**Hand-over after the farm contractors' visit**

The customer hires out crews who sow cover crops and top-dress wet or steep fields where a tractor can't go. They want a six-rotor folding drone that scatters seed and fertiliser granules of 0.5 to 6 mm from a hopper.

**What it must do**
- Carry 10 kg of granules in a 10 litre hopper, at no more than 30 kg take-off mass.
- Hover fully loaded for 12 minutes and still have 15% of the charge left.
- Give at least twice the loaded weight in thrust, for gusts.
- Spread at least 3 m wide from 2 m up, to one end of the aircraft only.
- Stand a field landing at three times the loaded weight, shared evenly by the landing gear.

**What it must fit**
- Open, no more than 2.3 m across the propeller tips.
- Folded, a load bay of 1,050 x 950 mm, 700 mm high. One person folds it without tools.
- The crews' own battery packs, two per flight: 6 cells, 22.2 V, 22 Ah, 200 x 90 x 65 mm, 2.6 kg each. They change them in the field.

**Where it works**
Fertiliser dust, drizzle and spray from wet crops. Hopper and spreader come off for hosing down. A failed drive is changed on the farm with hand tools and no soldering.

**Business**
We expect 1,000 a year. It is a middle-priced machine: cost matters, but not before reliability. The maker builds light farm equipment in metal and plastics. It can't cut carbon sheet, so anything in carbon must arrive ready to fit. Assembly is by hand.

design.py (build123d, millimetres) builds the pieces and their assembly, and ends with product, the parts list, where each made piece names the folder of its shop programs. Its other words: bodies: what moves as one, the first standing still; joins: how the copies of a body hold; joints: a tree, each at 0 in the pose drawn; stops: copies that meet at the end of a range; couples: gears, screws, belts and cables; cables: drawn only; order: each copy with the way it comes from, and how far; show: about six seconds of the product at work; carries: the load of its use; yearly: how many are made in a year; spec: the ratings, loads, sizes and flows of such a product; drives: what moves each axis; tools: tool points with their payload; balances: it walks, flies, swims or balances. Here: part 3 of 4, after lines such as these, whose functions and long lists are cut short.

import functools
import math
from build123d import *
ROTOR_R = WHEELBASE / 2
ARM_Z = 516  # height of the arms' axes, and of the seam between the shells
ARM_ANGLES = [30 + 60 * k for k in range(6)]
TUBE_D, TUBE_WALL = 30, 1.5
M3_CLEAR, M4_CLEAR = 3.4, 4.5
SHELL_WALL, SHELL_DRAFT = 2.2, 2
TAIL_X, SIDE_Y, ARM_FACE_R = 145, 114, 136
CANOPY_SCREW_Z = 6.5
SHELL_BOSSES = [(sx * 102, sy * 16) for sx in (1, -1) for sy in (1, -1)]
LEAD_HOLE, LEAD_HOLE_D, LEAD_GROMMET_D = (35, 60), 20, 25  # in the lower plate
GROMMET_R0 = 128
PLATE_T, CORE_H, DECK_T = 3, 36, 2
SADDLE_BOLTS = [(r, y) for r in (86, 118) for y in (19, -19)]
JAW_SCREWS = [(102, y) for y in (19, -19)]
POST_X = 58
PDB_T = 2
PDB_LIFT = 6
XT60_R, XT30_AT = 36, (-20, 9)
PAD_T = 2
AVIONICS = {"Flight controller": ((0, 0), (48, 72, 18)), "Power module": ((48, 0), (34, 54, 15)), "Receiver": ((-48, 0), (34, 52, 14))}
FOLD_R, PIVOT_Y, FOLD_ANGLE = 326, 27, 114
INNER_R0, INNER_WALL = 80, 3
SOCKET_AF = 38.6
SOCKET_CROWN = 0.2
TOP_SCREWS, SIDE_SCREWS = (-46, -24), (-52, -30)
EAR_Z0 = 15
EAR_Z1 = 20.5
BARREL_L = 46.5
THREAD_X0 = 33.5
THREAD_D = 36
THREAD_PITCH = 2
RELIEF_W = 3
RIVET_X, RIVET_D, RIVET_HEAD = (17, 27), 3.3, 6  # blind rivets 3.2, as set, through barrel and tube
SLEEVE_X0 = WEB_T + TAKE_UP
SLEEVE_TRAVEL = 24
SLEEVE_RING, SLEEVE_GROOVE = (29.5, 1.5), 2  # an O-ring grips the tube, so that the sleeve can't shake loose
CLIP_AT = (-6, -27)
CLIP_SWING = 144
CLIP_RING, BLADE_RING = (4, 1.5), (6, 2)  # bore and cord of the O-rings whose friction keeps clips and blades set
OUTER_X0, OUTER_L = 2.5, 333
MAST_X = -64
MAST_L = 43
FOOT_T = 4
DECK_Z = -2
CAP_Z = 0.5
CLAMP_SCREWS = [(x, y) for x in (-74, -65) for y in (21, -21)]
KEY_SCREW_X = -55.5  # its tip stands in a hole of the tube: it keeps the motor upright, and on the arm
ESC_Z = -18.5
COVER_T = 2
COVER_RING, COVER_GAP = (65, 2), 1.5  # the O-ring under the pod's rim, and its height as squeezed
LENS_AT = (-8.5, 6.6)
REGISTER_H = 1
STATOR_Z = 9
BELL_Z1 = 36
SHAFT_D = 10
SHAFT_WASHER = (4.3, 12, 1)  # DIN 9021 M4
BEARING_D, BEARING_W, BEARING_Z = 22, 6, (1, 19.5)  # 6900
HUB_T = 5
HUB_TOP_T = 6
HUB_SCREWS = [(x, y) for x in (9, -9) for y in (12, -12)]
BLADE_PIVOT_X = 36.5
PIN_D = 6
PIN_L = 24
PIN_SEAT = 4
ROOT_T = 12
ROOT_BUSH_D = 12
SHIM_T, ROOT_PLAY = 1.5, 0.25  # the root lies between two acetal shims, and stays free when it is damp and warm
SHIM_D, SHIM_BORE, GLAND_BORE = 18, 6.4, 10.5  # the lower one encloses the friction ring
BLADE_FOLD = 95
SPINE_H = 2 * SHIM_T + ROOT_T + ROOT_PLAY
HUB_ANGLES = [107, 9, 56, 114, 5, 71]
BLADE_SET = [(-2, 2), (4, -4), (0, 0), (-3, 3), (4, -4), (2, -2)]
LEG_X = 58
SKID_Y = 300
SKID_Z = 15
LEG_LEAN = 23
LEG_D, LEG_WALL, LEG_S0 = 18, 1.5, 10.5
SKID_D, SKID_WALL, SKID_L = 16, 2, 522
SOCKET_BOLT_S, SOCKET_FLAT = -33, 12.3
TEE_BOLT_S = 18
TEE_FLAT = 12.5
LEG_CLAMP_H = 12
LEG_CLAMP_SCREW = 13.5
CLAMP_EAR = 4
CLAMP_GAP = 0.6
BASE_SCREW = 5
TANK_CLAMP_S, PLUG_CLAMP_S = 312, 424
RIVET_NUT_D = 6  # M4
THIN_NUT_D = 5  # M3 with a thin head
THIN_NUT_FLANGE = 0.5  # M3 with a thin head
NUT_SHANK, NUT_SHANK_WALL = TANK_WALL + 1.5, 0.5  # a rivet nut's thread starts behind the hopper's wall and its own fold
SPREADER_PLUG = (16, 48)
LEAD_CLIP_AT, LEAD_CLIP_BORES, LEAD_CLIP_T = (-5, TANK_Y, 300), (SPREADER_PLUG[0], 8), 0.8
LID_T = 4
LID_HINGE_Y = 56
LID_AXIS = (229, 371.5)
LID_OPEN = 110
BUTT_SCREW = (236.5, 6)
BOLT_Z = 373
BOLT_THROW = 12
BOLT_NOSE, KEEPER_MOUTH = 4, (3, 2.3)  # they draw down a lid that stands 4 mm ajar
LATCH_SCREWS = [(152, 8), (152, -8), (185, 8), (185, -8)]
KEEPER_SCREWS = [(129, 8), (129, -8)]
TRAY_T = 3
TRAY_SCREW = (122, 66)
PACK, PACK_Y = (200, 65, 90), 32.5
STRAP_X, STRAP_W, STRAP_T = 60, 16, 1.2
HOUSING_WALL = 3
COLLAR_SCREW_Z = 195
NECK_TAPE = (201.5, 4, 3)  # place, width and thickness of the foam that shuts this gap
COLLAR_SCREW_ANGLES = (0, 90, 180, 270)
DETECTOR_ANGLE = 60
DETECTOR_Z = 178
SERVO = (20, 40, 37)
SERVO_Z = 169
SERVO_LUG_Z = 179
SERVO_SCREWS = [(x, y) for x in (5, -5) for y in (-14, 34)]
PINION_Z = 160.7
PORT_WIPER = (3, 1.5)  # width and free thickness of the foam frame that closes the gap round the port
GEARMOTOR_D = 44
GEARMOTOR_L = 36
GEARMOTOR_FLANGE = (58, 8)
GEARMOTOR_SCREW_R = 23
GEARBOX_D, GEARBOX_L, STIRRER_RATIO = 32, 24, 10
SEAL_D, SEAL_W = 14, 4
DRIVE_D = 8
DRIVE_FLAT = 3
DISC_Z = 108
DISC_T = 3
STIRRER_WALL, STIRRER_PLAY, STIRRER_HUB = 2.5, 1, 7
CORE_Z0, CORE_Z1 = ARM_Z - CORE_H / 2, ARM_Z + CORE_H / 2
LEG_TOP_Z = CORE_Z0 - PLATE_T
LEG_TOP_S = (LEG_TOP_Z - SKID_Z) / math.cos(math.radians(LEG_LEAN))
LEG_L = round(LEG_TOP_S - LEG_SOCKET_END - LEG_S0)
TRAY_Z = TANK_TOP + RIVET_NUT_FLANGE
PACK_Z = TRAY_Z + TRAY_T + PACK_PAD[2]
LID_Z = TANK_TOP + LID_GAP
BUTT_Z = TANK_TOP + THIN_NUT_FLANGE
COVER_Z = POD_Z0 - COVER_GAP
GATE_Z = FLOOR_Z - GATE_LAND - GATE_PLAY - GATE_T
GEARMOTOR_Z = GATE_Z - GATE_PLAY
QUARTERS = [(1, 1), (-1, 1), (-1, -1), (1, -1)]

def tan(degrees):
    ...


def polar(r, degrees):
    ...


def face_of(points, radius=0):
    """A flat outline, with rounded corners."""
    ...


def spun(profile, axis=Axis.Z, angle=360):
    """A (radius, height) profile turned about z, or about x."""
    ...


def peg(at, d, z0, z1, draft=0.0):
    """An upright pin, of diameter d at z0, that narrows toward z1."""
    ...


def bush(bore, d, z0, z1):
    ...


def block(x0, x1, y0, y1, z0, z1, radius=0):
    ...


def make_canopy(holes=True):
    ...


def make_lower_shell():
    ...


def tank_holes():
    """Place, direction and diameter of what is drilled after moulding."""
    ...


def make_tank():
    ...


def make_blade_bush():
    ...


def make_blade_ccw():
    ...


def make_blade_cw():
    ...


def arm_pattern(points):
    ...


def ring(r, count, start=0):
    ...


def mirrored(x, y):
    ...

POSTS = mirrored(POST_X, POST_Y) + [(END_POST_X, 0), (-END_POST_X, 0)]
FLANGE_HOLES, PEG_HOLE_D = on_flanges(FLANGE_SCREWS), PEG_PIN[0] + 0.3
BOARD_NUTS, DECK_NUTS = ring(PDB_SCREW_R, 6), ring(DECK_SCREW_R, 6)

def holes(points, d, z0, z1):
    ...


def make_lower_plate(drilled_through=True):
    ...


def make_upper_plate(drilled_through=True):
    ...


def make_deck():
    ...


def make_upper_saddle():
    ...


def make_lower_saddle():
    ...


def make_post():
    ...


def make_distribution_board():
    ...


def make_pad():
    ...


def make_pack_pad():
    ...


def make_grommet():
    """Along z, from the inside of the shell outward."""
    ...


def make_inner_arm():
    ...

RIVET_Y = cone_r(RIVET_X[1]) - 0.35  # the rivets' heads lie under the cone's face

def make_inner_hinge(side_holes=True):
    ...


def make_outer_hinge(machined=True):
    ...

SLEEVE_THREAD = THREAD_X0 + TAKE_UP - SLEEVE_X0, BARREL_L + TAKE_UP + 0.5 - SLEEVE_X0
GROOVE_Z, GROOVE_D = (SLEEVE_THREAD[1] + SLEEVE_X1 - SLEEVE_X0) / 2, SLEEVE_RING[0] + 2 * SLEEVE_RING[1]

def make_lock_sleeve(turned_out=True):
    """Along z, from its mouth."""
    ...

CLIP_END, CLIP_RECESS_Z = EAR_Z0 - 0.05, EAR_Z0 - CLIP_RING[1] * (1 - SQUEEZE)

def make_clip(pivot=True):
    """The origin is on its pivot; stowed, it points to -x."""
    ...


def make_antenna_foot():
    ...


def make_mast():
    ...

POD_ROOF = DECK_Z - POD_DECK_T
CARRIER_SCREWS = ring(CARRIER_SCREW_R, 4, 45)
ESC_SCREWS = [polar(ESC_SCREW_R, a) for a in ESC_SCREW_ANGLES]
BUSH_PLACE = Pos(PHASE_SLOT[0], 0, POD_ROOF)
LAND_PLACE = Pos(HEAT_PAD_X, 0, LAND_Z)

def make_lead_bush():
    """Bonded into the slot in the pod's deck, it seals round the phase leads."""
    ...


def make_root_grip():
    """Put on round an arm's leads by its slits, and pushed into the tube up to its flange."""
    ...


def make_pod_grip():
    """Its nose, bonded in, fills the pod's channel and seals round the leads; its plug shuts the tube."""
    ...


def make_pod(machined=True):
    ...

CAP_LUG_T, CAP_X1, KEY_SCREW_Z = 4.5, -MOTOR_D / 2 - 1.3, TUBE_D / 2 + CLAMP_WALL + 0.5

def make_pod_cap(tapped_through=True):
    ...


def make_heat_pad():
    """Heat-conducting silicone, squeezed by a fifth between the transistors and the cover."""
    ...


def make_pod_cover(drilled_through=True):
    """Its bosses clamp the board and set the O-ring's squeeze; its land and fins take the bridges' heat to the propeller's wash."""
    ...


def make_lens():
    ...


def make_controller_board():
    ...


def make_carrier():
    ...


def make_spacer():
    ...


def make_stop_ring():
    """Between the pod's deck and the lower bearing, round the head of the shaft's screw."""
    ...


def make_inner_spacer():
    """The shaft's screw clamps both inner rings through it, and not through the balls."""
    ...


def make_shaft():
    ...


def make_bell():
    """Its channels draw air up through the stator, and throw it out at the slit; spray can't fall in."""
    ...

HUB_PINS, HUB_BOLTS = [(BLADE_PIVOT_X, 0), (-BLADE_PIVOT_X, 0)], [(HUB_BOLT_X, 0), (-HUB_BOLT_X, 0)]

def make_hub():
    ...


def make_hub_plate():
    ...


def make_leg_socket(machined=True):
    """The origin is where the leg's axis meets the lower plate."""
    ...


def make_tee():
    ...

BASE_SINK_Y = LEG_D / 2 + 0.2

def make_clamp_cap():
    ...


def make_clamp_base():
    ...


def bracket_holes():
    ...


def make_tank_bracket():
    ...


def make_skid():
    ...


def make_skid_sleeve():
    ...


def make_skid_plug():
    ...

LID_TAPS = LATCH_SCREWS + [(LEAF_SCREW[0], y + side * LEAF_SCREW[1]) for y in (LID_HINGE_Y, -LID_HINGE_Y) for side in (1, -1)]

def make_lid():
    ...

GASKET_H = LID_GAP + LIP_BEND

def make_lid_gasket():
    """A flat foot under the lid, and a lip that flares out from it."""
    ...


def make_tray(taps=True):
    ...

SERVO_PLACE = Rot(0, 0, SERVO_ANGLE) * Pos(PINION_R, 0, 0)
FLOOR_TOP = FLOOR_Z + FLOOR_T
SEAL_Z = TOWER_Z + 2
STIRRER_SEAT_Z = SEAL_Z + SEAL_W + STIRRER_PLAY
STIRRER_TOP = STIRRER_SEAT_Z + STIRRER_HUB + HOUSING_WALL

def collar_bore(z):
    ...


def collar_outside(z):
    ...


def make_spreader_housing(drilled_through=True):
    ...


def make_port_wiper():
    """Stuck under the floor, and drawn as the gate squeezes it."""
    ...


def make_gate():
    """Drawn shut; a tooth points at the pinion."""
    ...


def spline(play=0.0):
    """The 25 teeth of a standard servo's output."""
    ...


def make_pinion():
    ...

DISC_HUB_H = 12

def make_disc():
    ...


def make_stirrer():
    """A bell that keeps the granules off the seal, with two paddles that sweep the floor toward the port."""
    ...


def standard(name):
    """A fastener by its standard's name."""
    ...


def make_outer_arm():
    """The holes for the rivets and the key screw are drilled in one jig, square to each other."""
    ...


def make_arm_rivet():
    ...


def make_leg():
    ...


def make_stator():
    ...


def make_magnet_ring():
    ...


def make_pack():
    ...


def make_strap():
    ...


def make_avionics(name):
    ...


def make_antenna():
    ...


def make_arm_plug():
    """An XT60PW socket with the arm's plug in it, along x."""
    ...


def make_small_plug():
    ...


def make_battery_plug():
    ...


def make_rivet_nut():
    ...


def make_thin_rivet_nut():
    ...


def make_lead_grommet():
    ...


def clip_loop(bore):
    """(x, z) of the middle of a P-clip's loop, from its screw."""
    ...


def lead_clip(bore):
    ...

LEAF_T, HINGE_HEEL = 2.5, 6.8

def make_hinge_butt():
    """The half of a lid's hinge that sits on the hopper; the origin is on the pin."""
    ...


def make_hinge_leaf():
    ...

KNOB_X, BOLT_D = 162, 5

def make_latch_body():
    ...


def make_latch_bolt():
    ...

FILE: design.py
def make_latch_keeper():
    """The gasket presses the bolt up against its bridge; to the sides the bolt has 1 mm of room."""
    x, z, bridge, (run, rise) = KEEPER_SCREWS[0][0], TRAY_Z + TRAY_T, BOLT_Z + BOLT_D / 2, KEEPER_MOUTH
    mouth = [(x - 6, BOLT_Z - 3.5), (x + 6, BOLT_Z - 3.5), (x + 6, bridge + rise), (x + 6 - run, bridge), (x - 6, bridge)]
    with BuildPart() as keeper:
        add([block(x - 6, x + 6, -12, 12, z, z + 2, 2), block(x - 6, x + 6, -4.8, 4.8, z + 1, bridge + rise + 0.7)])
        add(holes(KEEPER_SCREWS, 3.2, z, z + 2), mode=Mode.SUBTRACT)
        extrude(Plane.XZ * face_of(mouth), 3.5, both=True, mode=Mode.SUBTRACT)
    return keeper.part


def make_neck_tape():
    """Stuck into the collar's mouth; the hopper's neck squeezes it by a third."""
    z, width, t = NECK_TAPE
    d = 2 * collar_bore(z + width / 2)
    return bush(d - 2 * t, d, 0, width)


def make_gear_motor():
    z0, top, bore, (flange, t) = GEARMOTOR_Z - GEARMOTOR_L, GEARMOTOR_Z + GEARBOX_L, DRIVE_D / 2 + 0.03, GEARMOTOR_FLANGE
    with BuildPart() as motor:
        add(spun([(bore, z0), (GEARMOTOR_D / 2 - 2, z0), (GEARMOTOR_D / 2, z0 + 2), (GEARMOTOR_D / 2, GEARMOTOR_Z - t),
                  (flange / 2, GEARMOTOR_Z - t), (flange / 2, GEARMOTOR_Z), (GEARBOX_D / 2, GEARMOTOR_Z), (GEARBOX_D / 2, top - 1),
                  (GEARBOX_D / 2 - 1, top), (bore, top)]))
        add([peg((0, 0), 14, z, z + 8) for z in SHAFT_COLLARS], mode=Mode.SUBTRACT)
        add(holes(ring(GEARMOTOR_SCREW_R, 3), 3, GEARMOTOR_Z - 7, GEARMOTOR_Z), mode=Mode.SUBTRACT)
    return motor.part


SHAFT_COLLARS = GEARMOTOR_Z - GEARMOTOR_L + 14, GEARMOTOR_Z + 12
DRIVE_Z = DISC_Z + DISC_T, STIRRER_SEAT_Z + STIRRER_HUB  # the ends of its fast and its slow shaft


def output_shaft(end, inner, flat, collar):
    """From its tapped end to the other one, inside the unit."""
    with BuildPart() as shaft:
        add([peg((0, 0), DRIVE_D, end, inner), peg((0, 0), 13.8, collar + 0.05, collar + 7.95)])
        add(block(-5, 5, DRIVE_FLAT, 5, *sorted((end, flat))), mode=Mode.SUBTRACT)
        add(peg((0, 0), 4, end, end + math.copysign(10, inner - end)), mode=Mode.SUBTRACT)
    return shaft.part


def make_drive_shaft():
    return output_shaft(DRIVE_Z[0], GEARMOTOR_Z + 4, DISC_Z + DISC_HUB_H + 1, SHAFT_COLLARS[0])


def make_stirrer_shaft():
    return output_shaft(DRIVE_Z[1], GEARMOTOR_Z + 4.2, STIRRER_SEAT_Z - 0.2, SHAFT_COLLARS[1])


def make_shaft_seal():
    r, lip = SEAL_D / 2, DRIVE_D / 2
    with BuildPart() as seal:
        add(spun([(r, 0), (r, SEAL_W), (r - 1, SEAL_W), (r - 1, 1), (lip + 1.2, 1), (lip + 0.9, SEAL_W - 0.5), (lip - 0.2, SEAL_W - 1.2),
                  (lip + 0.3, 0)]))
    return seal.part


def make_spreader_plug():
    """Along z, with the ring that locks its halves above its clip."""
    r, half = SPREADER_PLUG[0] / 2, SPREADER_PLUG[1] / 2
    with BuildPart() as plug:
        add(spun([(0, -half), (r - 1, -half), (r, 3 - half), (r, 5), (r + 1, 5), (r + 1, 14), (r, 14), (r - 1, half), (0, half)]))
    return plug.part


def make_servo():
    w, length, h = SERVO
    with BuildPart() as servo:
        add([block(-w / 2, w / 2, -10, length - 10, SERVO_Z, SERVO_Z + h, 1.5),
             block(1 - w / 2, w / 2 - 1, -18, length - 2, SERVO_LUG_Z, SERVO_LUG_Z + 2.5, 1.5)])
        add(holes(SERVO_SCREWS, 3.4, SERVO_LUG_Z, SERVO_LUG_Z + 3)
            + [peg((0, 0), 6.06, SERVO_Z, SERVO_Z + 4), peg((0, 0), 12.1, SERVO_Z + 4, SERVO_Z + 8.1)], mode=Mode.SUBTRACT)
    return servo.part


def make_servo_output():
    z = PINION_Z + 2.5
    with BuildPart() as output:
        extrude(Pos(0, 0, z) * spline(), 5)
        add([peg((0, 0), 6, z + 5, SERVO_Z + 5), peg((0, 0), 12, SERVO_Z + 4.05, SERVO_Z + 8.05)])
        add(peg((0, 0), 3, z, z + 7), mode=Mode.SUBTRACT)
    return output.part


DETECTOR_L = 30


def make_detector():
    with BuildPart() as detector:
        add(spun([(0, -HOUSING_WALL - 1), (6, -HOUSING_WALL - 1), (6, 0), (8, 0), (8, 3), (6, 3), (6, DETECTOR_L - 3), (3, DETECTOR_L),
                  (0, DETECTOR_L)]))
    return detector.part


# ================================================================ where each copy stands
def at(x=0, y=0, z=0, way=(0, 0, 1)):
    """A place whose z axis points along way: a screw's head is on that side."""
    return Location(Plane((x, y, z), z_dir=way)) if tuple(way) != (0, 0, 1) else Pos(x, y, z)


def spread(frames, *places):
    return [frame * place for frame in frames for place in places]


def standing(points, z, way=(0, 0, 1)):
    return [at(x, y, z, way) for x, y in points]


BELOW = (0, 0, -1)
HERE = Location()
ENDS = [HERE, Rot(0, 0, 180)]
ARMS = [Pos(0, 0, ARM_Z) * Rot(0, 0, a) for a in ARM_ANGLES]
FOLDS = spread(ARMS, Pos(FOLD_R, 0, 0))
PODS = spread(ARMS, Pos(ROTOR_R, 0, 0))
ROTORS = [pod * Rot(0, 0, parked - a) for pod, parked, a in zip(PODS, HUB_ANGLES, ARM_ANGLES)]
HUBS = spread(ROTORS, Pos(0, 0, BELL_Z1))
PIVOTS = spread(HUBS, *[end * Pos(BLADE_PIVOT_X, 0, HUB_T) for end in ENDS])
BLADES = [pivot * Pos(0, 0, SPINE_H - SHIM_T - ROOT_T / 2) * Rot(0, 0, a) for pivot, a in zip(PIVOTS, sum(BLADE_SET, ()))]
LEGS = [end * Pos(x, SKID_Y, SKID_Z) * Rot(LEG_LEAN, 0, 0) for end in ENDS for x in (LEG_X, -LEG_X)]
SKIDS = spread(ENDS, Pos(0, SKID_Y, SKID_Z))
TANK_CLAMPS = spread(LEGS, Pos(0, 0, TANK_CLAMP_S))
PLUG_CLAMPS = spread([LEGS[0], LEGS[3]], Pos(0, 0, PLUG_CLAMP_S))
BRACKETS = [end * Pos(x, 0, 0) for end in ENDS for x in (LEG_X, -LEG_X)]
LID_HINGES = spread(ENDS, *[Pos(LID_AXIS[0], y, LID_AXIS[1]) for y in (LID_HINGE_Y, -LID_HINGE_Y)])
MAST_ARM = 2
MAST_FOOT = FOLDS[MAST_ARM] * Pos(0, 0, SOCKET_AF / 2)
TOP_Z, PDB_Z = CORE_Z1 + PLATE_T, CORE_Z0 + PDB_LIFT
OUTWARD, INWARD = (0, 1, 0), (0, -1, 0)
CLIP_SEAT, PLUG_LOOP = collar_outside(COLLAR_SCREW_Z - 4.5), clip_loop(LEAD_CLIP_BORES[0])
LEAD_CLIPS = [Location(Plane(Vector(LEAD_CLIP_AT) + (0, THIN_NUT_FLANGE, 0), x_dir=(-1, 0, 0), z_dir=OUTWARD)),
              Location(Plane((-CLIP_SEAT, 0, COLLAR_SCREW_Z), x_dir=OUTWARD, z_dir=(-1, 0, 0)))]

PLACES = {
    "Canopy": [Pos(0, 0, ARM_Z)],
    "Canopy screw": [at(sx * POST_X, sy * (SIDE_Y - (CANOPY_SCREW_Z - 2.85) * tan(SHELL_DRAFT)), ARM_Z + CANOPY_SCREW_Z,
                        (0, sy, 0)) for sx, sy in QUARTERS],
    "Lower shell": [Pos(0, 0, ARM_Z)],
    "Shell screw": standing(SHELL_BOSSES, CORE_Z0),
    "Lower plate": [Pos(0, 0, LEG_TOP_Z)],
    "Board nut": standing(BOARD_NUTS, LEG_TOP_Z, BELOW),
    "Lead grommet": standing(mirrored(*LEAD_HOLE), LEG_TOP_Z),
    "Upper plate": [Pos(0, 0, CORE_Z1)],
    "Deck nut": standing(DECK_NUTS, CORE_Z1, BELOW),
    "Lower saddle": spread(ARMS, Rot(180, 0, 0)),
    "Saddle screw": standing(arm_pattern(SADDLE_BOLTS), LEG_TOP_Z, BELOW),
    "Upper saddle": ARMS,
    "Jaw screw": standing(arm_pattern(JAW_SCREWS), CORE_Z1),
    "Saddle bolt": standing(arm_pattern(SADDLE_BOLTS), TOP_Z),
    "Post": [Pos(x, y, CORE_Z0) for x, y in POSTS],
    "Post foot screw": standing(POSTS, LEG_TOP_Z, BELOW),
    "Post top screw": standing(POSTS, TOP_Z),
    "Board spacer": standing(BOARD_NUTS, CORE_Z0),
    "Distribution board": [Pos(0, 0, PDB_Z)],
    "Board screw": standing(BOARD_NUTS, PDB_Z + PDB_T),
    "Arm plug": [Rot(0, 0, a) * Pos(XT60_R, 0, PDB_Z + PDB_T) for a in ARM_ANGLES],
    "Small plug": standing([XT30_AT, (XT30_AT[0], -XT30_AT[1])], PDB_Z + PDB_T),
    "Deck": [Pos(0, 0, TOP_Z)],
    "Deck screw": standing(DECK_NUTS, TOP_Z + DECK_T),
    "Foam pad": standing([spot for spot, _ in AVIONICS.values()], TOP_Z + DECK_T),
    **{name: standing([spot], TOP_Z + DECK_T + PAD_T) for name, (spot, _) in AVIONICS.items()},
    "Grommet": spread(ARMS, Pos(GROMMET_R0, 0, 0) * Rot(0, 90, 0)),
    "Inner arm": FOLDS,
    "Inner hinge": FOLDS,
    "Hinge top screw": spread(FOLDS[:MAST_ARM] + FOLDS[MAST_ARM + 1:], *standing([(x, 0) for x in TOP_SCREWS], SOCKET_AF / 2)),
    "Hinge side screw": spread(FOLDS, *[at(x, SOCKET_AF / 2 + SOCKET_CROWN, 0, OUTWARD) for x in SIDE_SCREWS]),
    "Outer hinge": FOLDS,
    "Pivot washer": spread(FOLDS, at(0, PIVOT_Y, EAR_Z1), at(0, PIVOT_Y, -EAR_Z1, BELOW)),
    "Pivot bolt": spread(FOLDS, at(0, PIVOT_Y, EAR_Z1 + 1)),
    "Pivot nut": spread(FOLDS, at(0, PIVOT_Y, -EAR_Z1 - 1, BELOW)),
    "Lock sleeve": spread(FOLDS, Pos(SLEEVE_X0, 0, 0) * Rot(0, 90, 0)),
    "Sleeve ring": spread(FOLDS, at(SLEEVE_X0 + GROOVE_Z, 0, 0, (1, 0, 0))),
    "Clip": spread(FOLDS, Pos(*CLIP_AT)),
    "Clip friction ring": spread(FOLDS, at(*CLIP_AT, (CLIP_RECESS_Z + EAR_Z0) / 2)),
    "Clip washer": spread(FOLDS, at(*CLIP_AT, EAR_Z1), at(*CLIP_AT, -EAR_Z1, BELOW)),
    "Clip bolt": spread(FOLDS, at(*CLIP_AT, EAR_Z1 + 0.8)),
    "Clip nut": spread(FOLDS, at(*CLIP_AT, -EAR_Z1 - 0.8, BELOW)),
    "Outer arm": FOLDS,
    "Arm rivet": spread(FOLDS, *[at(x, RIVET_Y, 0, OUTWARD) for x in RIVET_X]),
    "Root grip": spread(ARMS, Location(Plane.YZ.offset(INNER_R0))),
    "Pod grip": PODS,
    "Antenna foot": [MAST_FOOT],
    "Foot screw": spread([MAST_FOOT], *standing([(x, 0) for x in TOP_SCREWS], FOOT_T)),
    "Mast": [MAST_FOOT * Pos(MAST_X, 0, FOOT_T)],
    "Mast screw": [MAST_FOOT * at(MAST_X, 0, 0, BELOW)],
    "Antenna": [MAST_FOOT * Pos(MAST_X, 0, FOOT_T + MAST_L)],
    "Pod": PODS,
    "Lead bush": spread(PODS, BUSH_PLACE),
    "Pod cap": PODS,
    "Cap screw": spread(PODS, *standing(CLAMP_SCREWS, CAP_Z + CAP_LUG_T)),
    "Key screw": spread(PODS, Pos(KEY_SCREW_X, 0, KEY_SCREW_Z)),
    "Controller board": spread(PODS, Pos(0, 0, ESC_Z)),
    "Pod cover": PODS,
    "Cover ring": spread(PODS, Pos(0, 0, COVER_Z + COVER_GAP / 2)),
    "Heat pad": spread(PODS, LAND_PLACE),
    "Lamp lens": spread(PODS, *standing([LENS_AT], COVER_Z - COVER_T, BELOW)),
    "Cover screw": spread(PODS, *standing(ESC_SCREWS, COVER_Z - COVER_T, BELOW)),
    "Stator carrier": PODS,
    "Carrier screw": spread(PODS, *standing(CARRIER_SCREWS, POD_ROOF, BELOW)),
    "Bearing outer ring": spread(PODS, *[Pos(0, 0, z) for z in BEARING_Z]),
    "Bearing inner ring": spread(PODS, *[Pos(0, 0, z) for z in BEARING_Z]),
    "Bearing spacer": spread(PODS, Pos(0, 0, BEARING_Z[0] + BEARING_W)),
    "Inner spacer": spread(PODS, Pos(0, 0, BEARING_Z[0] + BEARING_W)),
    "Stop ring": spread(PODS, Pos(0, 0, DECK_Z - REGISTER_H)),
    "Stator": PODS,
    "Magnet ring": ROTORS,
    "Bell": ROTORS,
    "Motor shaft": ROTORS,
    "Shaft washer": spread(ROTORS, at(0, 0, BEARING_Z[0], BELOW)),
    "Shaft screw": spread(ROTORS, at(0, 0, BEARING_Z[0] - SHAFT_WASHER[2], BELOW)),
    "Hub": HUBS,
    "Hub screw": spread(HUBS, *standing(HUB_SCREWS, HUB_T)),
    "Blade pin": spread(PIVOTS, Pos(0, 0, -PIN_SEAT)),
    "Gland washer": PIVOTS,
    "Blade washer": spread(PIVOTS, Pos(0, 0, SPINE_H - SHIM_T)),
    "Blade bush": BLADES,
    "Blade CCW": [place for k, place in enumerate(BLADES) if k // 2 % 2 == 0],
    "Blade CW": [place for k, place in enumerate(BLADES) if k // 2 % 2 == 1],

    "Blade friction ring": spread(PIVOTS, Pos(0, 0, (SHIM_T + ROOT_PLAY) / 2)),
    "Hub plate": spread(HUBS, Pos(0, 0, HUB_T + SPINE_H)),
    "Hub bolt": spread(HUBS, *standing(HUB_BOLTS, HUB_T + SPINE_H + HUB_TOP_T)),
    "Leg socket": spread(LEGS, Pos(0, 0, LEG_TOP_S)),
    "Socket screw": standing(FLANGE_HOLES, CORE_Z0),
    "Leg": LEGS,
    "Tee": LEGS,
    "Leg bolt": spread(LEGS, at(SOCKET_FLAT, 0, LEG_TOP_S + SOCKET_BOLT_S, (1, 0, 0))),
    "Leg nut": spread(LEGS, at(-SOCKET_FLAT, 0, LEG_TOP_S + SOCKET_BOLT_S, (-1, 0, 0))),
    "Tee bolt": spread(LEGS, at(0, TEE_FLAT, TEE_BOLT_S, OUTWARD)),
    "Tee nut": spread(LEGS, at(0, -TEE_FLAT, TEE_BOLT_S, INWARD)),
    "Skid": SKIDS,
    "Skid sleeve": spread(SKIDS, *ENDS),
    "Skid plug": spread(SKIDS, *[end * at(SKID_L / 2, 0, 0, (1, 0, 0)) for end in ENDS]),
    "Clamp base": spread(TANK_CLAMPS + PLUG_CLAMPS, ENDS[1]),
    "Clamp base screw": spread(TANK_CLAMPS + PLUG_CLAMPS, *[at(0, -BASE_SINK_Y - 0.04, z, OUTWARD) for z in (BASE_SCREW, -BASE_SCREW)]),
    "Clamp cap": TANK_CLAMPS + PLUG_CLAMPS,
    "Leg clamp screw": spread(TANK_CLAMPS + PLUG_CLAMPS,
                              *[at(x, CLAMP_GAP / 2 + CLAMP_EAR, 0, OUTWARD) for x in (LEG_CLAMP_SCREW, -LEG_CLAMP_SCREW)]),
    "Battery plug": PLUG_CLAMPS,
    "Tank bracket": BRACKETS,
    "Bracket screw": spread(BRACKETS, *[at(*spot, OUTWARD) for spot, _, d in bracket_holes() if d == M4_CLEAR]),
    "Tank": [HERE],
    "Rivet nut": [at(*spot, tuple(-v for v in way)) for spot, way, d in tank_holes() if d == RIVET_NUT_D],
    "Thin rivet nut": [at(*spot, tuple(-v for v in way)) for spot, way, d in tank_holes() if d == THIN_NUT_D],
    "Battery tray": [Pos(0, 0, TRAY_Z)],
    "Tray screw": standing(mirrored(*TRAY_SCREW), TRAY_Z + TRAY_T),
    "Pack pad": standing([(0, PACK_Y), (0, -PACK_Y)], TRAY_Z + TRAY_T),
    "Battery pack": standing([(0, PACK_Y), (0, -PACK_Y)], PACK_Z),
    "Battery strap": standing([(STRAP_X, 0), (-STRAP_X, 0)], TRAY_Z),
    "Lid": spread(ENDS, Pos(0, 0, LID_Z)),
    "Lid gasket": spread(ENDS, Pos(0, 0, LID_Z - GASKET_H)),
    "Hinge butt": LID_HINGES,
    "Hinge leaf": LID_HINGES,
    "Butt screw": spread(ENDS, *standing([(BUTT_SCREW[0], y + s * BUTT_SCREW[1]) for y in (LID_HINGE_Y, -LID_HINGE_Y) for s in (1, -1)],
                                         BUTT_Z + LEAF_T)),
    "Lid screw": spread(ENDS, *[at(x, y, LID_Z + LID_T + (2 if (x, y) in LATCH_SCREWS else LEAF_T)) for x, y in LID_TAPS]),
    "Latch body": ENDS,
    "Latch bolt": ENDS,
    "Latch keeper": ENDS,
    "Keeper screw": spread(ENDS, *standing(KEEPER_SCREWS, TRAY_Z + TRAY_T + 2)),
    "Neck tape": [Pos(0, 0, NECK_TAPE[0])],
    "Spreader housing": [HERE],
    "Collar screw": [at(*polar(collar_outside(COLLAR_SCREW_Z - 2.85), a), COLLAR_SCREW_Z, (*polar(1, a), 0))
                     for a in COLLAR_SCREW_ANGLES if a != 180],
    "Side lead clip": LEAD_CLIPS[:1],
    "Spreader plug": [Pos((LEAD_CLIPS[0] * Pos(PLUG_LOOP[0], 0, PLUG_LOOP[1])).position)],
    "Collar lead clip": LEAD_CLIPS[1:],
    "Lead clip screw": spread(LEAD_CLIPS, Pos(0, 0, 2 * LEAD_CLIP_T)),
    "Port wiper": [HERE],
    "Gate": [Pos(0, 0, GATE_Z)],
    "Gate pinion": [SERVO_PLACE * Pos(0, 0, PINION_Z)],
    "Pinion screw": [SERVO_PLACE * at(0, 0, PINION_Z, BELOW)],
    "Gate servo": [SERVO_PLACE],
    "Servo output": [SERVO_PLACE],
    "Servo screw": spread([SERVO_PLACE], *standing(SERVO_SCREWS, SERVO_LUG_Z + 2.5)),
    "Gear motor": [HERE],
    "Drive shaft": [HERE],
    "Stirrer shaft": [HERE],
    "Gear motor screw": standing(ring(GEARMOTOR_SCREW_R, 3), FLOOR_TOP),
    "Shaft seal": [Pos(0, 0, SEAL_Z)],
    "Spreader disc": [Pos(0, 0, DISC_Z)],
    "Stirrer": [HERE],
    "Drive washer": [at(0, 0, DISC_Z, BELOW), at(0, 0, STIRRER_TOP)],
    "Drive screw": [at(0, 0, DISC_Z - 0.8, BELOW), at(0, 0, STIRRER_TOP + 0.8)],
    "Level detector": [at(*polar(collar_outside(DETECTOR_Z - 8), DETECTOR_ANGLE), DETECTOR_Z, (*polar(1, DETECTOR_ANGLE), 0))],
}

FASTENERS = {
    "Canopy screw": "ISO7380 M3x8", "Shell screw": "TAPPING 2.9x9.5", "Saddle screw": "ISO7380 M3x10", "Jaw screw": "ISO4762 M3x25",
    "Saddle bolt": "ISO4762 M3x30", "Post foot screw": "ISO10642 M3x10",
    "Post top screw": "ISO4762 M3x8", "Board screw": "ISO7380 M3x14", "Board nut": "CLINCH M3", "Deck screw": "ISO7380 M3x8",
    "Deck nut": "CLINCH M3", "Sleeve ring": "ORING {}x{}".format(*SLEEVE_RING),
    "Hinge top screw": "ISO7380 M3x8", "Hinge side screw": "ISO7380 M3x8",
    "Pivot washer": "ISO7089 M5", "Pivot bolt": "ISO4762 M5x50", "Pivot nut": "ISO10511 M5",
    "Clip friction ring": "ORING {}x{}".format(*CLIP_RING), "Clip washer": "ISO7089 M4", "Clip bolt": "ISO4762 M4x50",
    "Clip nut": "ISO10511 M4",
    "Foot screw": "ISO7380 M3x12", "Mast screw": "ISO10642 M3x10", "Cap screw": "ISO4762 M3x12", "Cover screw": "ISO10642 M3x12",
    "Key screw": "ISO7380 M3x5", "Carrier screw": "ISO10642 M3x8", "Cover ring": "ORING {}x{}".format(*COVER_RING),
    "Shaft screw": "ISO7380 M4x8", "Hub screw": "ISO4762 M3x12", "Blade pin": f"ISO8734 {PIN_D}x{PIN_L}",
    "Blade friction ring": "ORING {}x{}".format(*BLADE_RING),
    "Hub bolt": "ISO4762 M4x16", "Socket screw": "ISO4762 M4x8", "Leg bolt": "ISO4762 M3x30", "Leg nut": "ISO10511 M3",
    "Tee bolt": "ISO4762 M3x30", "Tee nut": "ISO10511 M3", "Leg clamp screw": "ISO4762 M3x12", "Clamp base screw": "ISO10642 M3x8",
    "Bracket screw": "ISO7380 M4x16", "Tray screw": "ISO7380 M4x16", "Butt screw": "ISO7380 M3x12", "Lid screw": "ISO7380 M3x6",
    "Keeper screw": "ISO7380 M3x5",
    "Collar screw": "ISO7380 M3x14", "Lead clip screw": "ISO7380 M3x14", "Pinion screw": "ISO7380 M3x8", "Servo screw": "TAPPING 2.9x9.5",
    "Gear motor screw": "ISO7380 M3x12", "Drive washer": "ISO7089 M4",
    "Drive screw": "ISO7380 M4x10",
}


def copies(name, piece=None):
    piece = standard(FASTENERS[name]) if piece is None else piece
    return [piece.moved(place) for place in PLACES[name]]


if __name__ == "__main__":
    assembly = Compound(children=[
        *copies("Canopy", make_canopy()),  # Canopy
        *copies("Canopy screw"),  # Canopy screw
        *copies("Lower shell", make_lower_shell()),  # Lower shell
        *copies("Shell screw"),  # Shell screw
        *copies("Lower plate", make_lower_plate()),  # Lower plate
        *copies("Board nut"),  # Board nut
        *copies("Lead grommet", make_lead_grommet()),  # Lead grommet
        *copies("Upper plate", make_upper_plate()),  # Upper plate
        *copies("Deck nut"),  # Deck nut
        *copies("Lower saddle", make_lower_saddle()),  # Lower saddle
        *copies("Saddle screw"),  # Saddle screw
        *copies("Upper saddle", make_upper_saddle()),  # Upper saddle
        *copies("Jaw screw"),  # Jaw screw
        *copies("Saddle bolt"),  # Saddle bolt
        *copies("Post", make_post()),  # Post
        *copies("Post foot screw"),  # Post foot screw
        *copies("Post top screw"),  # Post top screw
        *copies("Board spacer", bush(3.2, 6, 0, PDB_LIFT)),  # Board spacer
        *copies("Distribution board", make_distribution_board()),  # Distribution board
        *copies("Board screw"),  # Board screw
        *copies("Arm plug", make_arm_plug()),  # Arm plug
        *copies("Small plug", make_small_plug()),  # Small plug
        *copies("Deck", make_deck()),  # Deck
        *copies("Deck screw"),  # Deck screw
        *copies("Foam pad", make_pad()),  # Foam pad
        *copies("Flight controller", make_avionics("Flight controller")),  # Flight controller
        *copies("Power module", make_avionics("Power module")),  # Power module
        *copies("Receiver", make_avionics("Receiver")),  # Receiver
        *copies("Grommet", make_grommet()),  # Grommet
        *copies("Inner arm", make_inner_arm()),  # Inner arm
        *copies("Inner hinge", make_inner_hinge()),  # Inner hinge
        *copies("Hinge top screw"),  # Hinge top screw
        *copies("Hinge side screw"),  # Hinge side screw
        *copies("Outer hinge", make_outer_hinge()),  # Outer hinge
        *copies("Pivot washer"),  # Pivot washer
        *copies("Pivot bolt"),  # Pivot bolt
        *copies("Pivot nut"),  # Pivot nut
        *copies("Lock sleeve", make_lock_sleeve()),  # Lock sleeve
        *copies("Sleeve ring"),  # Sleeve ring
        *copies("Clip", make_clip()),  # Clip
        *copies("Clip friction ring"),  # Clip friction ring
        *copies("Clip washer"),  # Clip washer
        *copies("Clip bolt"),  # Clip bolt
        *copies("Clip nut"),  # Clip nut
        *copies("Outer arm", make_outer_arm()),  # Outer arm
        *copies("Arm rivet", make_arm_rivet()),  # Arm rivet
        *copies("Root grip", make_root_grip()),  # Root grip
        *copies("Pod grip", make_pod_grip()),  # Pod grip
        *copies("Antenna foot", make_antenna_foot()),  # Antenna foot
        *copies("Foot screw"),  # Foot screw
        *copies("Mast", make_mast()),  # Mast
        *copies("Mast screw"),  # Mast screw
        *copies("Antenna", make_antenna()),  # Antenna
        *copies("Pod", make_pod()),  # Pod
        *copies("Lead bush", make_lead_bush()),  # Lead bush
        *copies("Pod cap", make_pod_cap()),  # Pod cap
        *copies("Cap screw"),  # Cap screw
        *copies("Key screw"),  # Key screw
        *copies("Controller board", make_controller_board()),  # Controller board
        *copies("Pod cover", make_pod_cover()),  # Pod cover
        *copies("Cover ring"),  # Cover ring
        *copies("Heat pad", make_heat_pad()),  # Heat pad
        *copies("Lamp lens", make_lens()),  # Lamp lens
        *copies("Cover screw"),  # Cover screw
        *copies("Stator carrier", make_carrier()),  # Stator carrier
        *copies("Carrier screw"),  # Carrier screw
        *copies("Bearing outer ring", bush(14.4, BEARING_D, 0, BEARING_W)),  # Bearing outer ring
        *copies("Bearing inner ring", bush(SHAFT_D, 13.8, 0, BEARING_W)),  # Bearing inner ring
        *copies("Bearing spacer", make_spacer()),  # Bearing spacer
        *copies("Inner spacer", make_inner_spacer()),  # Inner spacer
        *copies("Stop ring", make_stop_ring()),  # Stop ring
        *copies("Stator", make_stator()),  # Stator
        *copies("Magnet ring", make_magnet_ring()),  # Magnet ring
        *copies("Bell", make_bell()),  # Bell
        *copies("Motor shaft", make_shaft()),  # Motor shaft
        *copies("Shaft washer", bush(*SHAFT_WASHER[:2], 0, SHAFT_WASHER[2])),  # Shaft washer
        *copies("Shaft screw"),  # Shaft screw
        *copies("Hub", make_hub()),  # Hub
        *copies("Hub screw"),  # Hub screw
        *copies("Blade pin"),  # Blade pin
        *copies("Gland washer", bush(GLAND_BORE, SHIM_D, 0, SHIM_T)),  # Gland washer
        *copies("Blade washer", bush(SHIM_BORE, SHIM_D, 0, SHIM_T)),  # Blade washer
        *copies("Blade bush", make_blade_bush()),  # Blade bush
        *copies("Blade CCW", make_blade_ccw()),  # Blade CCW
        *copies("Blade CW", make_blade_cw()),  # Blade CW
        *copies("Blade friction ring"),  # Blade friction ring
        *copies("Hub plate", make_hub_plate()),  # Hub plate
        *copies("Hub bolt"),  # Hub bolt
        *copies("Leg socket", make_leg_socket()),  # Leg socket
        *copies("Socket screw"),  # Socket screw
        *copies("Leg", make_leg()),  # Leg
        *copies("Tee", make_tee()),  # Tee
        *copies("Leg bolt"),  # Leg bolt
        *copies("Leg nut"),  # Leg nut
        *copies("Tee bolt"),  # Tee bolt
        *copies("Tee nut"),  # Tee nut
        *copies("Skid", make_skid()),  # Skid
        *copies("Skid sleeve", make_skid_sleeve()),  # Skid sleeve
        *copies("Skid plug", make_skid_plug()),  # Skid plug
        *copies("Clamp base", make_clamp_base()),  # Clamp base
        *copies("Clamp base screw"),  # Clamp base screw
        *copies("Clamp cap", make_clamp_cap()),  # Clamp cap
        *copies("Leg clamp screw"),  # Leg clamp screw
        *copies("Battery plug", make_battery_plug()),  # Battery plug
        *copies("Tank bracket", make_tank_bracket()),  # Tank bracket
        *copies("Bracket screw"),  # Bracket screw
        *copies("Tank", make_tank()),  # Tank
        *copies("Rivet nut", make_rivet_nut()),  # Rivet nut
        *copies("Thin rivet nut", make_thin_rivet_nut()),  # Thin rivet nut
        *copies("Battery tray", make_tray()),  # Battery tray
        *copies("Tray screw"),  # Tray screw
        *copies("Pack pad", make_pack_pad()),  # Pack pad
        *copies("Battery pack", make_pack()),  # Battery pack
        *copies("Battery strap", make_strap()),  # Battery strap
        *copies("Lid", make_lid()),  # Lid
        *copies("Lid gasket", make_lid_gasket()),  # Lid gasket
        *copies("Hinge butt", make_hinge_butt()),  # Hinge butt
        *copies("Hinge leaf", make_hinge_leaf()),  # Hinge leaf
        *copies("Butt screw"),  # Butt screw
        *copies("Lid screw"),  # Lid screw
        *copies("Latch body", make_latch_body()),  # Latch body
        *copies("Latch bolt", make_latch_bolt()),  # Latch bolt
        *copies("Latch keeper", make_latch_keeper()),  # Latch keeper
        *copies("Keeper screw"),  # Keeper screw
        *copies("Neck tape", make_neck_tape()),  # Neck tape
        *copies("Spreader housing", make_spreader_housing()),  # Spreader housing
        *copies("Collar screw"),  # Collar screw
        *copies("Side lead clip", lead_clip(LEAD_CLIP_BORES[0])),  # Side lead clip
        *copies("Spreader plug", make_spreader_plug()),  # Spreader plug
        *copies("Collar lead clip", lead_clip(LEAD_CLIP_BORES[1])),  # Collar lead clip
        *copies("Lead clip screw"),  # Lead clip screw
        *copies("Port wiper", make_port_wiper()),  # Port wiper
        *copies("Gate", make_gate()),  # Gate
        *copies("Gate pinion", make_pinion()),  # Gate pinion
        *copies("Pinion screw"),  # Pinion screw
        *copies("Gate servo", make_servo()),  # Gate servo
        *copies("Servo output", make_servo_output()),  # Servo output
        *copies("Servo screw"),  # Servo screw
        *copies("Gear motor", make_gear_motor()),  # Gear motor
        *copies("Drive shaft", make_drive_shaft()),  # Drive shaft
        *copies("Stirrer shaft", make_stirrer_shaft()),  # Stirrer shaft
        *copies("Gear motor screw"),  # Gear motor screw
        *copies("Shaft seal", make_shaft_seal()),  # Shaft seal
        *copies("Spreader disc", make_disc()),  # Spreader disc
        *copies("Stirrer", make_stirrer()),  # Stirrer
        *copies("Drive washer"),  # Drive washer
        *copies("Drive screw"),  # Drive screw
        *copies("Level detector", make_detector()),  # Level detector
    ])


# ================================================================ the product
def every(*names):
    return [f"{name}-{k + 1}" for name in names for k in range(len(PLACES[name]))]


def share(k, count, *names):
    """The copies that belong to the k-th of so many arms, legs or lids."""
    return [copy for name in names for copy in every(name)[k * len(PLACES[name]) // count:(k + 1) * len(PLACES[name]) // count]]


def point(frame, *spot):
    return [round(v, 3) for v in (frame * Pos(*spot)).position]


def heading(frame, *way):
    return [round(v, 5) for v in (frame * Pos(*way)).position - frame.position]


def made(name, material, finish):
    return {name: {"folder": name.lower().replace(" ", "_"), "material": material, "finish": finish}}


def bought(name, what, finish, material, grams=None, threads=()):
    return {name: {"bought": what, "finish": finish, "material": material, **({"grams": grams} if grams else {}),
                   **({"threads": list(threads)} if threads else {})}}


def thread(d, start, end, male=False):
    return {"male": male, "d": d, "pitch": {3: 0.5, 4: 0.7, THREAD_D: THREAD_PITCH}[d], "from": list(start), "to": list(end)}


BLACK = "#1c1c1e plastic"
BLUE = "#1450c8 paint"
COATED = "#1a1a1c paint"
ANODISED = "#1a1a1c anodised aluminium"
CARBON = "#2b2b2e plastic"
STEEL = "stainless steel"
LAMINATE = "phenolic laminate"
NYLON = "PA6-GF30"
ALLOY = "aluminium 6061-T6"
PROFILE = "aluminium 6063-T6"
SHEET = "aluminium 5052-H32"
CASTING = "aluminium A380"
MOTOR = "frameless outrunner motor 6215, 180 rpm/V, 48 V 2400 W, 24 slots 28 poles"
GEAR_MOTOR = f"sealed brushless gear motor with driver, 48 V 100 W, 1000 rpm, with a planetary gearbox {STIRRER_RATIO} : 1 to its second shaft"
SERVO_NAME = "waterproof standard servo, 180 degrees, 7.4 V, 2 N m"
SHIM = f"acetal precision shim washer {{}} x {SHIM_D} x {SHIM_T}, thickness within 0.02"
LID_HINGE, BARREL_BOLT = "plastic hinge 20 x 25 with stop", "stainless barrel bolt 50 mm with friction spring"

pieces = {
    **made("Canopy", "ABS", BLUE), **made("Lower shell", "ABS", BLUE), **made("Lower plate", ALLOY, ANODISED),
    **made("Upper plate", ALLOY, ANODISED),
    **made("Deck", LAMINATE, CARBON), **made("Lower saddle", PROFILE, ANODISED), **made("Upper saddle", PROFILE, ANODISED),
    **made("Post", ALLOY, "#a01824 anodised aluminium"), **made("Distribution board", "FR4", "green plastic"),
    **made("Foam pad", "foam", "dark grey plastic"), **made("Grommet", "rubber EPDM", "black rubber"), **made("Inner arm", ALLOY, ANODISED),
    **made("Inner hinge", NYLON, BLACK), **made("Outer hinge", NYLON, BLACK), **made("Lock sleeve", NYLON, "#29292c plastic"),
    **made("Clip", "PA6", BLACK),
    **made("Antenna foot", ALLOY, ANODISED), **made("Mast", ALLOY, ANODISED), **made("Pod", CASTING, COATED),
    **made("Pod cap", CASTING, COATED),
    **made("Lead bush", "rubber EPDM", "black rubber"), **made("Root grip", "rubber EPDM", "black rubber"),
    **made("Pod grip", "rubber EPDM", "black rubber"), **made("Pack pad", "foam", "dark grey plastic"),
    **made("Controller board", "FR4", "green plastic"), **made("Pod cover", CASTING, COATED), **made("Heat pad", "silicone", "grey rubber"),
    **made("Lamp lens", "PC", "clear"), **made("Stator carrier", ALLOY, "aluminium"),
    **made("Bearing spacer", ALLOY, "aluminium"), **made("Inner spacer", ALLOY, "aluminium"), **made("Stop ring", ALLOY, "aluminium"),
    **made("Bell", ALLOY, ANODISED),
    **made("Motor shaft", "stainless steel 303", STEEL), **made("Hub", ALLOY, ANODISED),
    **made("Hub plate", ALLOY, ANODISED), **made("Blade CCW", NYLON, "#45474d plastic"), **made("Blade CW", NYLON, "#45474d plastic"),
    **made("Leg socket", CASTING, COATED),
    **made("Tee", NYLON, BLACK), **made("Skid", ALLOY, ANODISED), **made("Skid sleeve", "foam", "#38383b plastic"),
    **made("Skid plug", "ABS", BLACK),
    **made("Clamp base", PROFILE, ANODISED), **made("Clamp cap", PROFILE, ANODISED), **made("Tank bracket", PROFILE, ANODISED),
    **made("Tank", "HDPE", "#eeeeee plastic"), **made("Battery tray", SHEET, ANODISED),
    **made("Lid", SHEET, ANODISED), **made("Lid gasket", "rubber EPDM", "black rubber"), **made("Spreader housing", NYLON, "#28282b plastic"),
    **made("Gate", "stainless steel 304", STEEL),
    **made("Gate pinion", NYLON, BLACK), **made("Spreader disc", NYLON, BLACK), **made("Stirrer", NYLON, BLACK),
    **{name: {"bought": size, "finish": "black rubber" if "ORING" in size else STEEL} for name, size in FASTENERS.items()},
    "Bearing outer ring": {"bought": "BEARING 6900"}, "Bearing inner ring": {"bought": "BEARING 6900"},
    **bought("Shaft washer", "wide washer DIN 9021 M4", STEEL, "stainless steel 304"),
    **bought("Blade washer", SHIM.format(SHIM_BORE), "white plastic", "acetal (POM)"),
    **bought("Gland washer", SHIM.format(GLAND_BORE), "white plastic", "acetal (POM)"),
    **bought("Blade bush", f"sintered bronze bush {PIN_D} x {ROOT_BUSH_D} x {ROOT_T}", "brass", "sintered bronze"),
    **bought("Blade pin", f"hardened stainless dowel pin {PIN_D} x {PIN_L}", STEEL, "steel"),
    **bought("Arm rivet", "countersunk blind rivet 3.2 x 8, stainless", STEEL, "stainless steel 304"),
    **bought("Shaft seal", f"rotary shaft seal {DRIVE_D} x {SEAL_D} x {SEAL_W}, NBR", "black rubber", "rubber NBR"),
    **bought("Neck tape", "self-adhesive closed-cell EPDM foam tape {1} x {2}".format(*NECK_TAPE), "black rubber", "foam"),
    **bought("Port wiper", f"self-adhesive closed-cell EPDM foam {PORT_WIPER[1]} thick, die-cut to a frame", "black rubber", "foam"),
    **bought("Board spacer", "nylon spacer 3.2 x 6 x 6", "white plastic", "PA6"),
    **bought("Outer arm", f"roll-wrapped carbon fibre tube {TUBE_D} x {TUBE_WALL}, {OUTER_L} long, cross-drilled at both ends", CARBON,
             "carbon fibre", 70),
    **bought("Leg", f"roll-wrapped carbon fibre tube {LEG_D} x {LEG_WALL}, {LEG_L} long, cross-drilled at both ends", CARBON,
             "carbon fibre", 61),
    **bought("Stator", MOTOR, "copper", "steel", 215), **bought("Magnet ring", MOTOR, COATED, "steel", 115),
    **bought("Flight controller", "flight controller with gyroscopes, accelerometers and barometer, 5 V 3 W", "dark grey paint",
             "aluminium", 87),
    **bought("Power module", "power module, 11 to 60 V in, 5 V and 7.4 V out, 25 W", "dark grey paint", "aluminium", 41),
    **bought("Receiver", "2.4 GHz radio receiver with telemetry, 5 V 1 W", "grey plastic", "ABS", 25),
    **bought("Antenna", "satellite antenna with compass, 5 V 0.5 W", "#3a3a3c plastic", "ABS", 35,
             [thread(3, (0, 0, 0), (0, 0, -6), True)]),
    **bought("Lead grommet", f"rubber grommet for a {LEAD_GROMMET_D} mm hole in {PLATE_T} mm plate", "black rubber", "rubber EPDM"),
    **bought("Side lead clip", f"nylon P-clip {LEAD_CLIP_BORES[0]} mm", BLACK, "PA6"),
    **bought("Collar lead clip", f"nylon P-clip {LEAD_CLIP_BORES[1]} mm", BLACK, "PA6"),
    **bought("Arm plug", "XT60PW socket and plug, 60 A", "yellow plastic", "PA6", 8),
    **bought("Small plug", "XT30 socket and plug, 15 A", "yellow plastic", "PA6", 2),
    **bought("Spreader plug", "keyed waterproof round plug pair, 12 pins, 60 V 5 A, IP67", BLACK, "PA6", 22),
    **bought("Battery plug", "anti-spark plug pair with flange, 150 A, 350 A for 5 s", BLACK, "PA6", 38,
             [thread(3, (0, -LEG_CLAMP_H, z), (0, -LEG_CLAMP_H - 8, z)) for z in (BASE_SCREW, -BASE_SCREW)]),
    **bought("Battery pack", "lithium polymer battery pack 6S 22.2 V 22000 mAh 25C with protection and thermistor", "#1f78e0 plastic",
             "lithium polymer", 2600),
    **bought("Battery strap", f"hook-and-loop strap {STRAP_W} x 500", "black plastic", "fabric", 9),
    **bought("Rivet nut", "knurled rivet nut M4", STEEL, "stainless steel 304", 2, [thread(4, (0, 0, -NUT_SHANK), (0, 0, -9))]),
    **bought("Thin rivet nut", "knurled rivet nut M3 with thin head", STEEL, "stainless steel 304", 1,
             [thread(3, (0, 0, -NUT_SHANK), (0, 0, -8.5))]),
    **bought("Hinge butt", LID_HINGE, BLACK, "PA6", 2), **bought("Hinge leaf", LID_HINGE, BLACK, "PA6", 1),
    **bought("Latch body", BARREL_BOLT, STEEL, "stainless steel 304", 18),
    **bought("Latch bolt", BARREL_BOLT, STEEL, "stainless steel 304", 9),
    **bought("Latch keeper", "keeper for a 50 mm barrel bolt", STEEL, "stainless steel 304", 6),
    **bought("Gear motor", GEAR_MOTOR, ANODISED, "aluminium", 370,
             [thread(3, (*p, GEARMOTOR_Z), (*p, GEARMOTOR_Z - 7)) for p in ring(GEARMOTOR_SCREW_R, 3)]),
    **bought("Drive shaft", GEAR_MOTOR, STEEL, "stainless steel 304", 28, [thread(4, (0, 0, DRIVE_Z[0]), (0, 0, DRIVE_Z[0] + 10))]),
    **bought("Stirrer shaft", GEAR_MOTOR, STEEL, "stainless steel 304", 18, [thread(4, (0, 0, DRIVE_Z[1]), (0, 0, DRIVE_Z[1] - 10))]),
    **bought("Gate servo", SERVO_NAME, BLACK, "PA6", 60),
    **bought("Servo output", SERVO_NAME, "brass", "steel", 5, [thread(3, (0, 0, PINION_Z + 2.5), (0, 0, PINION_Z + 9.5))]),
    **bought("Level detector", "capacitive level sensor M12, 5 V 0.05 W", "dark grey plastic", "ABS", 18),
}
pieces["Outer hinge"]["threads"] = [thread(THREAD_D, (THREAD_X0, 0, 0), (BARREL_L, 0, 0), True)]
pieces["Lock sleeve"]["threads"] = [thread(THREAD_D, (0, 0, SLEEVE_THREAD[0]), (0, 0, SLEEVE_THREAD[1] - RELIEF_W))]

Z, UNSCREW = [0, 0, 1], 360 * SLEEVE_TRAVEL / THREAD_PITCH
# Screws in metal threads are set with thread locker, which also seals those of pods and hopper floor; the joins leave it out
bodies, joins, joints, stops, drives, order = {"airframe": []}, [], [], [], [], []


def blade_copy(k, side):
    return f"Blade {'CW' if k % 2 else 'CCW'}-{k // 2 * 2 + side + 1}"


def stowed(k):
    """Arm k ready to fold: the sleeve run back, and both blades laid along the tube."""
    n = k % 6 + 1
    across = (ARM_ANGLES[n - 1] + 90 - HUB_ANGLES[n - 1] + 90) % 180 - 90
    first = 1 if (HUB_ANGLES[n - 1] + across - ARM_ANGLES[n - 1]) % 360 == 90 else -1
    a, b = BLADE_SET[n - 1]
    return {f"sleeve {n}": UNSCREW, f"rotor {n}": across, f"blade {n}a": 90 * first - a, f"blade {n}b": -90 * first - b}


def put(names, way=Z, travel=60, frame=HERE, **more):
    return {"put": [names] if isinstance(names, str) else list(names), "from": heading(frame, *way), "travel": travel, **more}


def fit(names, travel=25):
    """Steps for screws, nuts and washers: each comes along its own axis, and those that share one go together."""
    ways = {}
    for copy in names:
        name, _, number = copy.rpartition("-")
        ways.setdefault((name, tuple(round(v, 4) + 0 for v in heading(PLACES[name][int(number) - 1], 0, 0, 1))), []).append(copy)
    return [put(batch, way, travel) for (_, way), batch in ways.items()]


OUT, IN = (1, 0, 0), (-1, 0, 0)
for k, (arm, fold, pod) in enumerate(zip(ARMS, FOLDS, PODS)):
    n = k + 1
    own = lambda *names: share(k, 6, *names)
    one = lambda name: f"{name}-{n}"
    inner, outer = own("Bearing inner ring"), own("Bearing outer ring")
    bodies[f"outer arm {n}"] = own("Outer hinge", "Outer arm", "Pod", "Pod cap", "Cap screw", "Controller board", "Pod cover", "Lamp lens",
                                   "Cover screw", "Stator carrier", "Carrier screw", "Bearing outer ring", "Bearing spacer", "Stator",
                                   "Lead bush", "Heat pad", "Pod grip", "Arm rivet", "Key screw", "Cover ring", "Stop ring")
    bodies[f"sleeve {n}"], bodies[f"clip {n}"] = own("Lock sleeve", "Sleeve ring"), own("Clip")
    bodies[f"rotor {n}"] = own("Bearing inner ring", "Inner spacer", "Magnet ring", "Bell", "Motor shaft", "Shaft washer", "Shaft screw",
                               "Hub", "Hub screw", "Blade pin", "Gland washer", "Blade washer", "Blade friction ring", "Hub plate",
                               "Hub bolt")
    joins += [[one("Inner arm"), jaw, "clamp"] for jaw in own("Lower saddle", "Upper saddle")]
    joins += [[one("Grommet"), one("Inner arm"), "press"], [one("Inner arm"), one("Inner hinge"), "glue"],
              [one("Outer arm"), one("Outer hinge"), "glue"]]
    joins += [[one("Outer arm"), one("Pod"), "clamp"], [one("Outer arm"), one("Pod cap"), "clamp"],
              [one("Lamp lens"), one("Pod cover"), "glue"], [one("Stator"), one("Stator carrier"), "glue"]]
    joins += [[one("Magnet ring"), one("Bell"), "glue"], [one("Motor shaft"), one("Bell"), "press"],
              [one("Arm plug"), "Distribution board-1", "solder"]]
    joins += [[one("Lead bush"), one("Pod"), "glue"], [one("Root grip"), one("Inner arm"), "press"],
              [one("Pod grip"), one("Outer arm"), "press"], [one("Pod grip"), one("Pod"), "glue"], [one("Heat pad"), one("Pod cover"), "glue"]]
    joins += [[rivet, held, "crimp"] for rivet in own("Arm rivet") for held in own("Outer hinge", "Outer arm")]
    joins += [[race, one("Stator carrier"), "press"] for race in outer] + [[race, one("Motor shaft"), "press"] for race in inner]
    joins += [[pin, one("Hub"), "press"] for pin in own("Blade pin")]
    joints += [
        {"name": f"fold {n}", "type": "hinge", "on": "airframe", "moves": f"outer arm {n}", "at": point(fold, 0, PIVOT_Y, 0), "axis": Z,
         "range": [0, FOLD_ANGLE],
         "after": {**stowed(k), **stowed(k + 1), **stowed(k + 2), f"fold {(k + 1) % 6 + 1}": 60},
         "holds_by": [one("Lock sleeve"), one("Inner hinge")]},
        # the sleeve leaves its thread after four turns, and slides the rest of the way along the tube, on its O-ring
        {"name": f"sleeve {n}", "type": "screw", "on": f"outer arm {n}", "moves": f"sleeve {n}", "at": point(fold, SLEEVE_X0, 0, 0),
         "axis": heading(fold, *OUT), "pitch": THREAD_PITCH, "range": [0, UNSCREW], "comes_out": True,
         "holds_by": [one("Sleeve ring"), one("Outer arm")]},
        {"name": f"clip {n}", "type": "hinge", "on": "airframe", "moves": f"clip {n}", "at": point(fold, *CLIP_AT, 0), "axis": Z,
         "range": [0, CLIP_SWING], "holds_by": [one("Clip friction ring"), one("Clip")]},
        {"name": f"rotor {n}", "type": "hinge", "on": f"outer arm {n}", "moves": f"rotor {n}", "at": point(pod, 0, 0, STATOR_Z), "axis": Z}]
    stops += [{"joint": f"fold {n}", "at": end, "between": [one("Outer hinge"), one("Inner hinge")]} for end in (0, FOLD_ANGLE)]
    stops += [{"joint": f"clip {n}", "at": end, "between": [one("Clip"), one("Inner hinge")]} for end in (0, CLIP_SWING)]
    drives += [{"joint": f"rotor {n}", "by": [one("Stator"), one("Magnet ring")], "rated": 1.6, "peak": 3.6, "speed": 6200 * 6}]
    for side, letter in enumerate("ab"):
        name, ends = f"blade {n}{letter}", [end - BLADE_SET[k][side] for end in (-BLADE_FOLD, BLADE_FOLD)]
        liner = own("Blade bush")[side]
        bodies[name] = [blade_copy(k, side), liner]
        joins += [[blade_copy(k, side), liner, "overmould"]]
        joints += [{"name": name, "type": "hinge", "on": f"rotor {n}", "moves": name, "at": point(BLADES[2 * k + side], 0, 0, 0), "axis": Z,
                    "range": ends, "holds_by": [own("Blade friction ring")[side], liner]}]
        stops += [{"joint": name, "at": end, "between": [blade_copy(k, side), one("Hub")]} for end in ends]
        order += [{"group": name, "steps": [{"put": [liner]}, put(blade_copy(k, side), travel=20)]}]
    top_screws = [] if k == MAST_ARM else share(k - (k > MAST_ARM), 5, "Hinge top screw")
    # The drive's leads are soldered in on the bench, at full length, before its cover goes on. Their plugs are drawn through
    # both tubes as it goes on the arm, and the slit root grip is put on last; so a drive is changed with no soldering.
    order += [
        {"group": f"propeller {n}", "steps": [
            {"put": own("Hub")}, *fit(own("Blade pin")), put(own("Gland washer")), put(own("Blade friction ring")),
            put(f"@blade {n}a"), put(f"@blade {n}b"), put(own("Blade washer")), put(own("Hub plate")), *fit(own("Hub bolt"))]},
        {"group": f"bell {n}", "steps": [{"put": own("Bell")}, put(own("Motor shaft")), put(own("Magnet ring"), BELOW)]},
        {"group": f"cover {n}", "steps": [{"put": own("Pod cover")}, *fit(own("Lamp lens", "Heat pad", "Cover ring"), 15)]},
        {"group": f"drive {n}", "steps": [
            {"put": own("Stator carrier")}, put([outer[1], inner[1]], BELOW, 40), put(own("Bearing spacer", "Inner spacer"), BELOW, 40),
            put([outer[0], inner[0]], BELOW, 20), put(own("Stator"), travel=30),
            put(f"@bell {n}"), *fit(own("Shaft washer", "Shaft screw")), put(own("Stop ring"), BELOW, 20), put(own("Pod"), BELOW, 30),
            *fit(own("Carrier screw")), put(own("Lead bush"), BELOW, 20), put(own("Pod grip"), IN, 60, pod),
            put(own("Controller board"), BELOW, 20), put(f"@cover {n}", BELOW, 20), *fit(own("Cover screw"))]},
        {"group": f"clip {n}", "steps": [{"put": own("Clip")}, put(own("Clip friction ring"), travel=10)]},
        {"group": f"sleeve {n}", "steps": [{"put": own("Lock sleeve")}, put(own("Sleeve ring"), OUT, 10, fold)]},
        {"group": f"tube {n}", "steps": [{"put": own("Outer hinge")}, put(own("Outer arm"), OUT, 60, fold), *fit(own("Arm rivet"))]},
        {"group": f"arm {n}", "steps": [
            {"put": own("Inner hinge")}, put(own("Inner arm"), IN, 70, fold), *fit(top_screws + own("Hinge side screw")),
            put(own("Grommet"), IN, 80, fold), put(f"@clip {n}", INWARD, 30, fold), *fit(own("Clip washer", "Clip bolt", "Clip nut"), 60),
            put(f"@tube {n}", OUT, 50, fold), *fit(own("Pivot washer", "Pivot bolt", "Pivot nut"), 60),
            put(f"@sleeve {n}", OUT, 340, fold), put(f"@drive {n}", OUT, 60, fold),
            put(own("Pod cap"), travel=50), *fit(own("Key screw", "Cap screw")), put(own("Root grip"), IN, 30, fold)]}]

joins += [[plug, "Distribution board-1", "solder"] for plug in every("Small plug")]
joins += [[pad, other, "glue"] for pad, name in zip(every("Foam pad"), AVIONICS) for other in ("Deck-1", f"{name}-1")]
joins += [[nut, "Tank-1", "crimp"] for nut in every("Rivet nut", "Thin rivet nut")] + [["Level detector-1", "Spreader housing-1", "glue"]]
SEATED = {"Board nut": "Lower plate-1", "Lead grommet": "Lower plate-1", "Deck nut": "Upper plate-1"}
joins += [[copy, plate, "press"] for name, plate in SEATED.items() for copy in every(name)]
joins += [[pad, "Battery tray-1", "glue"] for pad in every("Pack pad")] + [["Neck tape-1", "Spreader housing-1", "glue"]]
joins += [["Shaft seal-1", "Spreader housing-1", "press"], ["Spreader plug-1", "Side lead clip-1", "clamp"]]
joins += [["Port wiper-1", "Spreader housing-1", "glue"]]
joins += [[strap, held, "tie"] for strap in every("Battery strap") for held in every("Battery pack", "Battery tray")]
joins += [[f"{name}-{k + 1}", f"Skid-{k // 2 + 1}", "glue"] for name in ("Tee", "Skid sleeve", "Skid plug") for k in range(4)]
joins += [[half, f"Leg-{leg}", "clamp"] for k, leg in enumerate((1, 2, 3, 4, 1, 4)) for half in share(k, 6, "Clamp base", "Clamp cap")]

for k, end in enumerate(ENDS):
    n = k + 1
    bodies[f"lid {n}"], bodies[f"bolt {n}"] = share(k, 2, "Lid", "Lid gasket", "Hinge leaf", "Lid screw", "Latch body"), [f"Latch bolt-{n}"]
    joins += [[f"Lid gasket-{n}", f"Lid-{n}", "glue"]]
    joints += [{"name": f"lid {n}", "type": "hinge", "on": "airframe", "moves": f"lid {n}", "at": point(end, LID_AXIS[0], 0, LID_AXIS[1]),
                "axis": heading(end, 0, 1, 0), "range": [0, LID_OPEN], "after": {f"bolt {n}": BOLT_THROW}, "holds_by": "hand"},
               {"name": f"bolt {n}", "type": "slide", "on": f"lid {n}", "moves": f"bolt {n}", "at": point(end, KNOB_X, 0, BOLT_Z),
                "axis": heading(end, *OUT), "range": [0, BOLT_THROW],
                "holds_by": [f"Latch bolt-{n}", f"Latch body-{n}"]}]
    stops += [{"joint": f"lid {n}", "at": 0, "between": [f"Lid gasket-{n}", "Tank-1"]},
              {"joint": f"lid {n}", "at": LID_OPEN, "between": [f"Hinge leaf-{2 * n}", f"Hinge butt-{2 * n}"]}]
    stops += [{"joint": f"bolt {n}", "at": travel, "between": [f"Latch bolt-{n}", f"Latch body-{n}"]} for travel in (0, BOLT_THROW)]

bodies["gate"], bodies["gate pinion"] = every("Gate"), every("Gate pinion", "Servo output", "Pinion screw")
bodies["disc"] = every("Drive shaft", "Spreader disc") + share(0, 2, "Drive washer", "Drive screw")
bodies["stirrer"] = every("Stirrer shaft", "Stirrer") + share(1, 2, "Drive washer", "Drive screw")
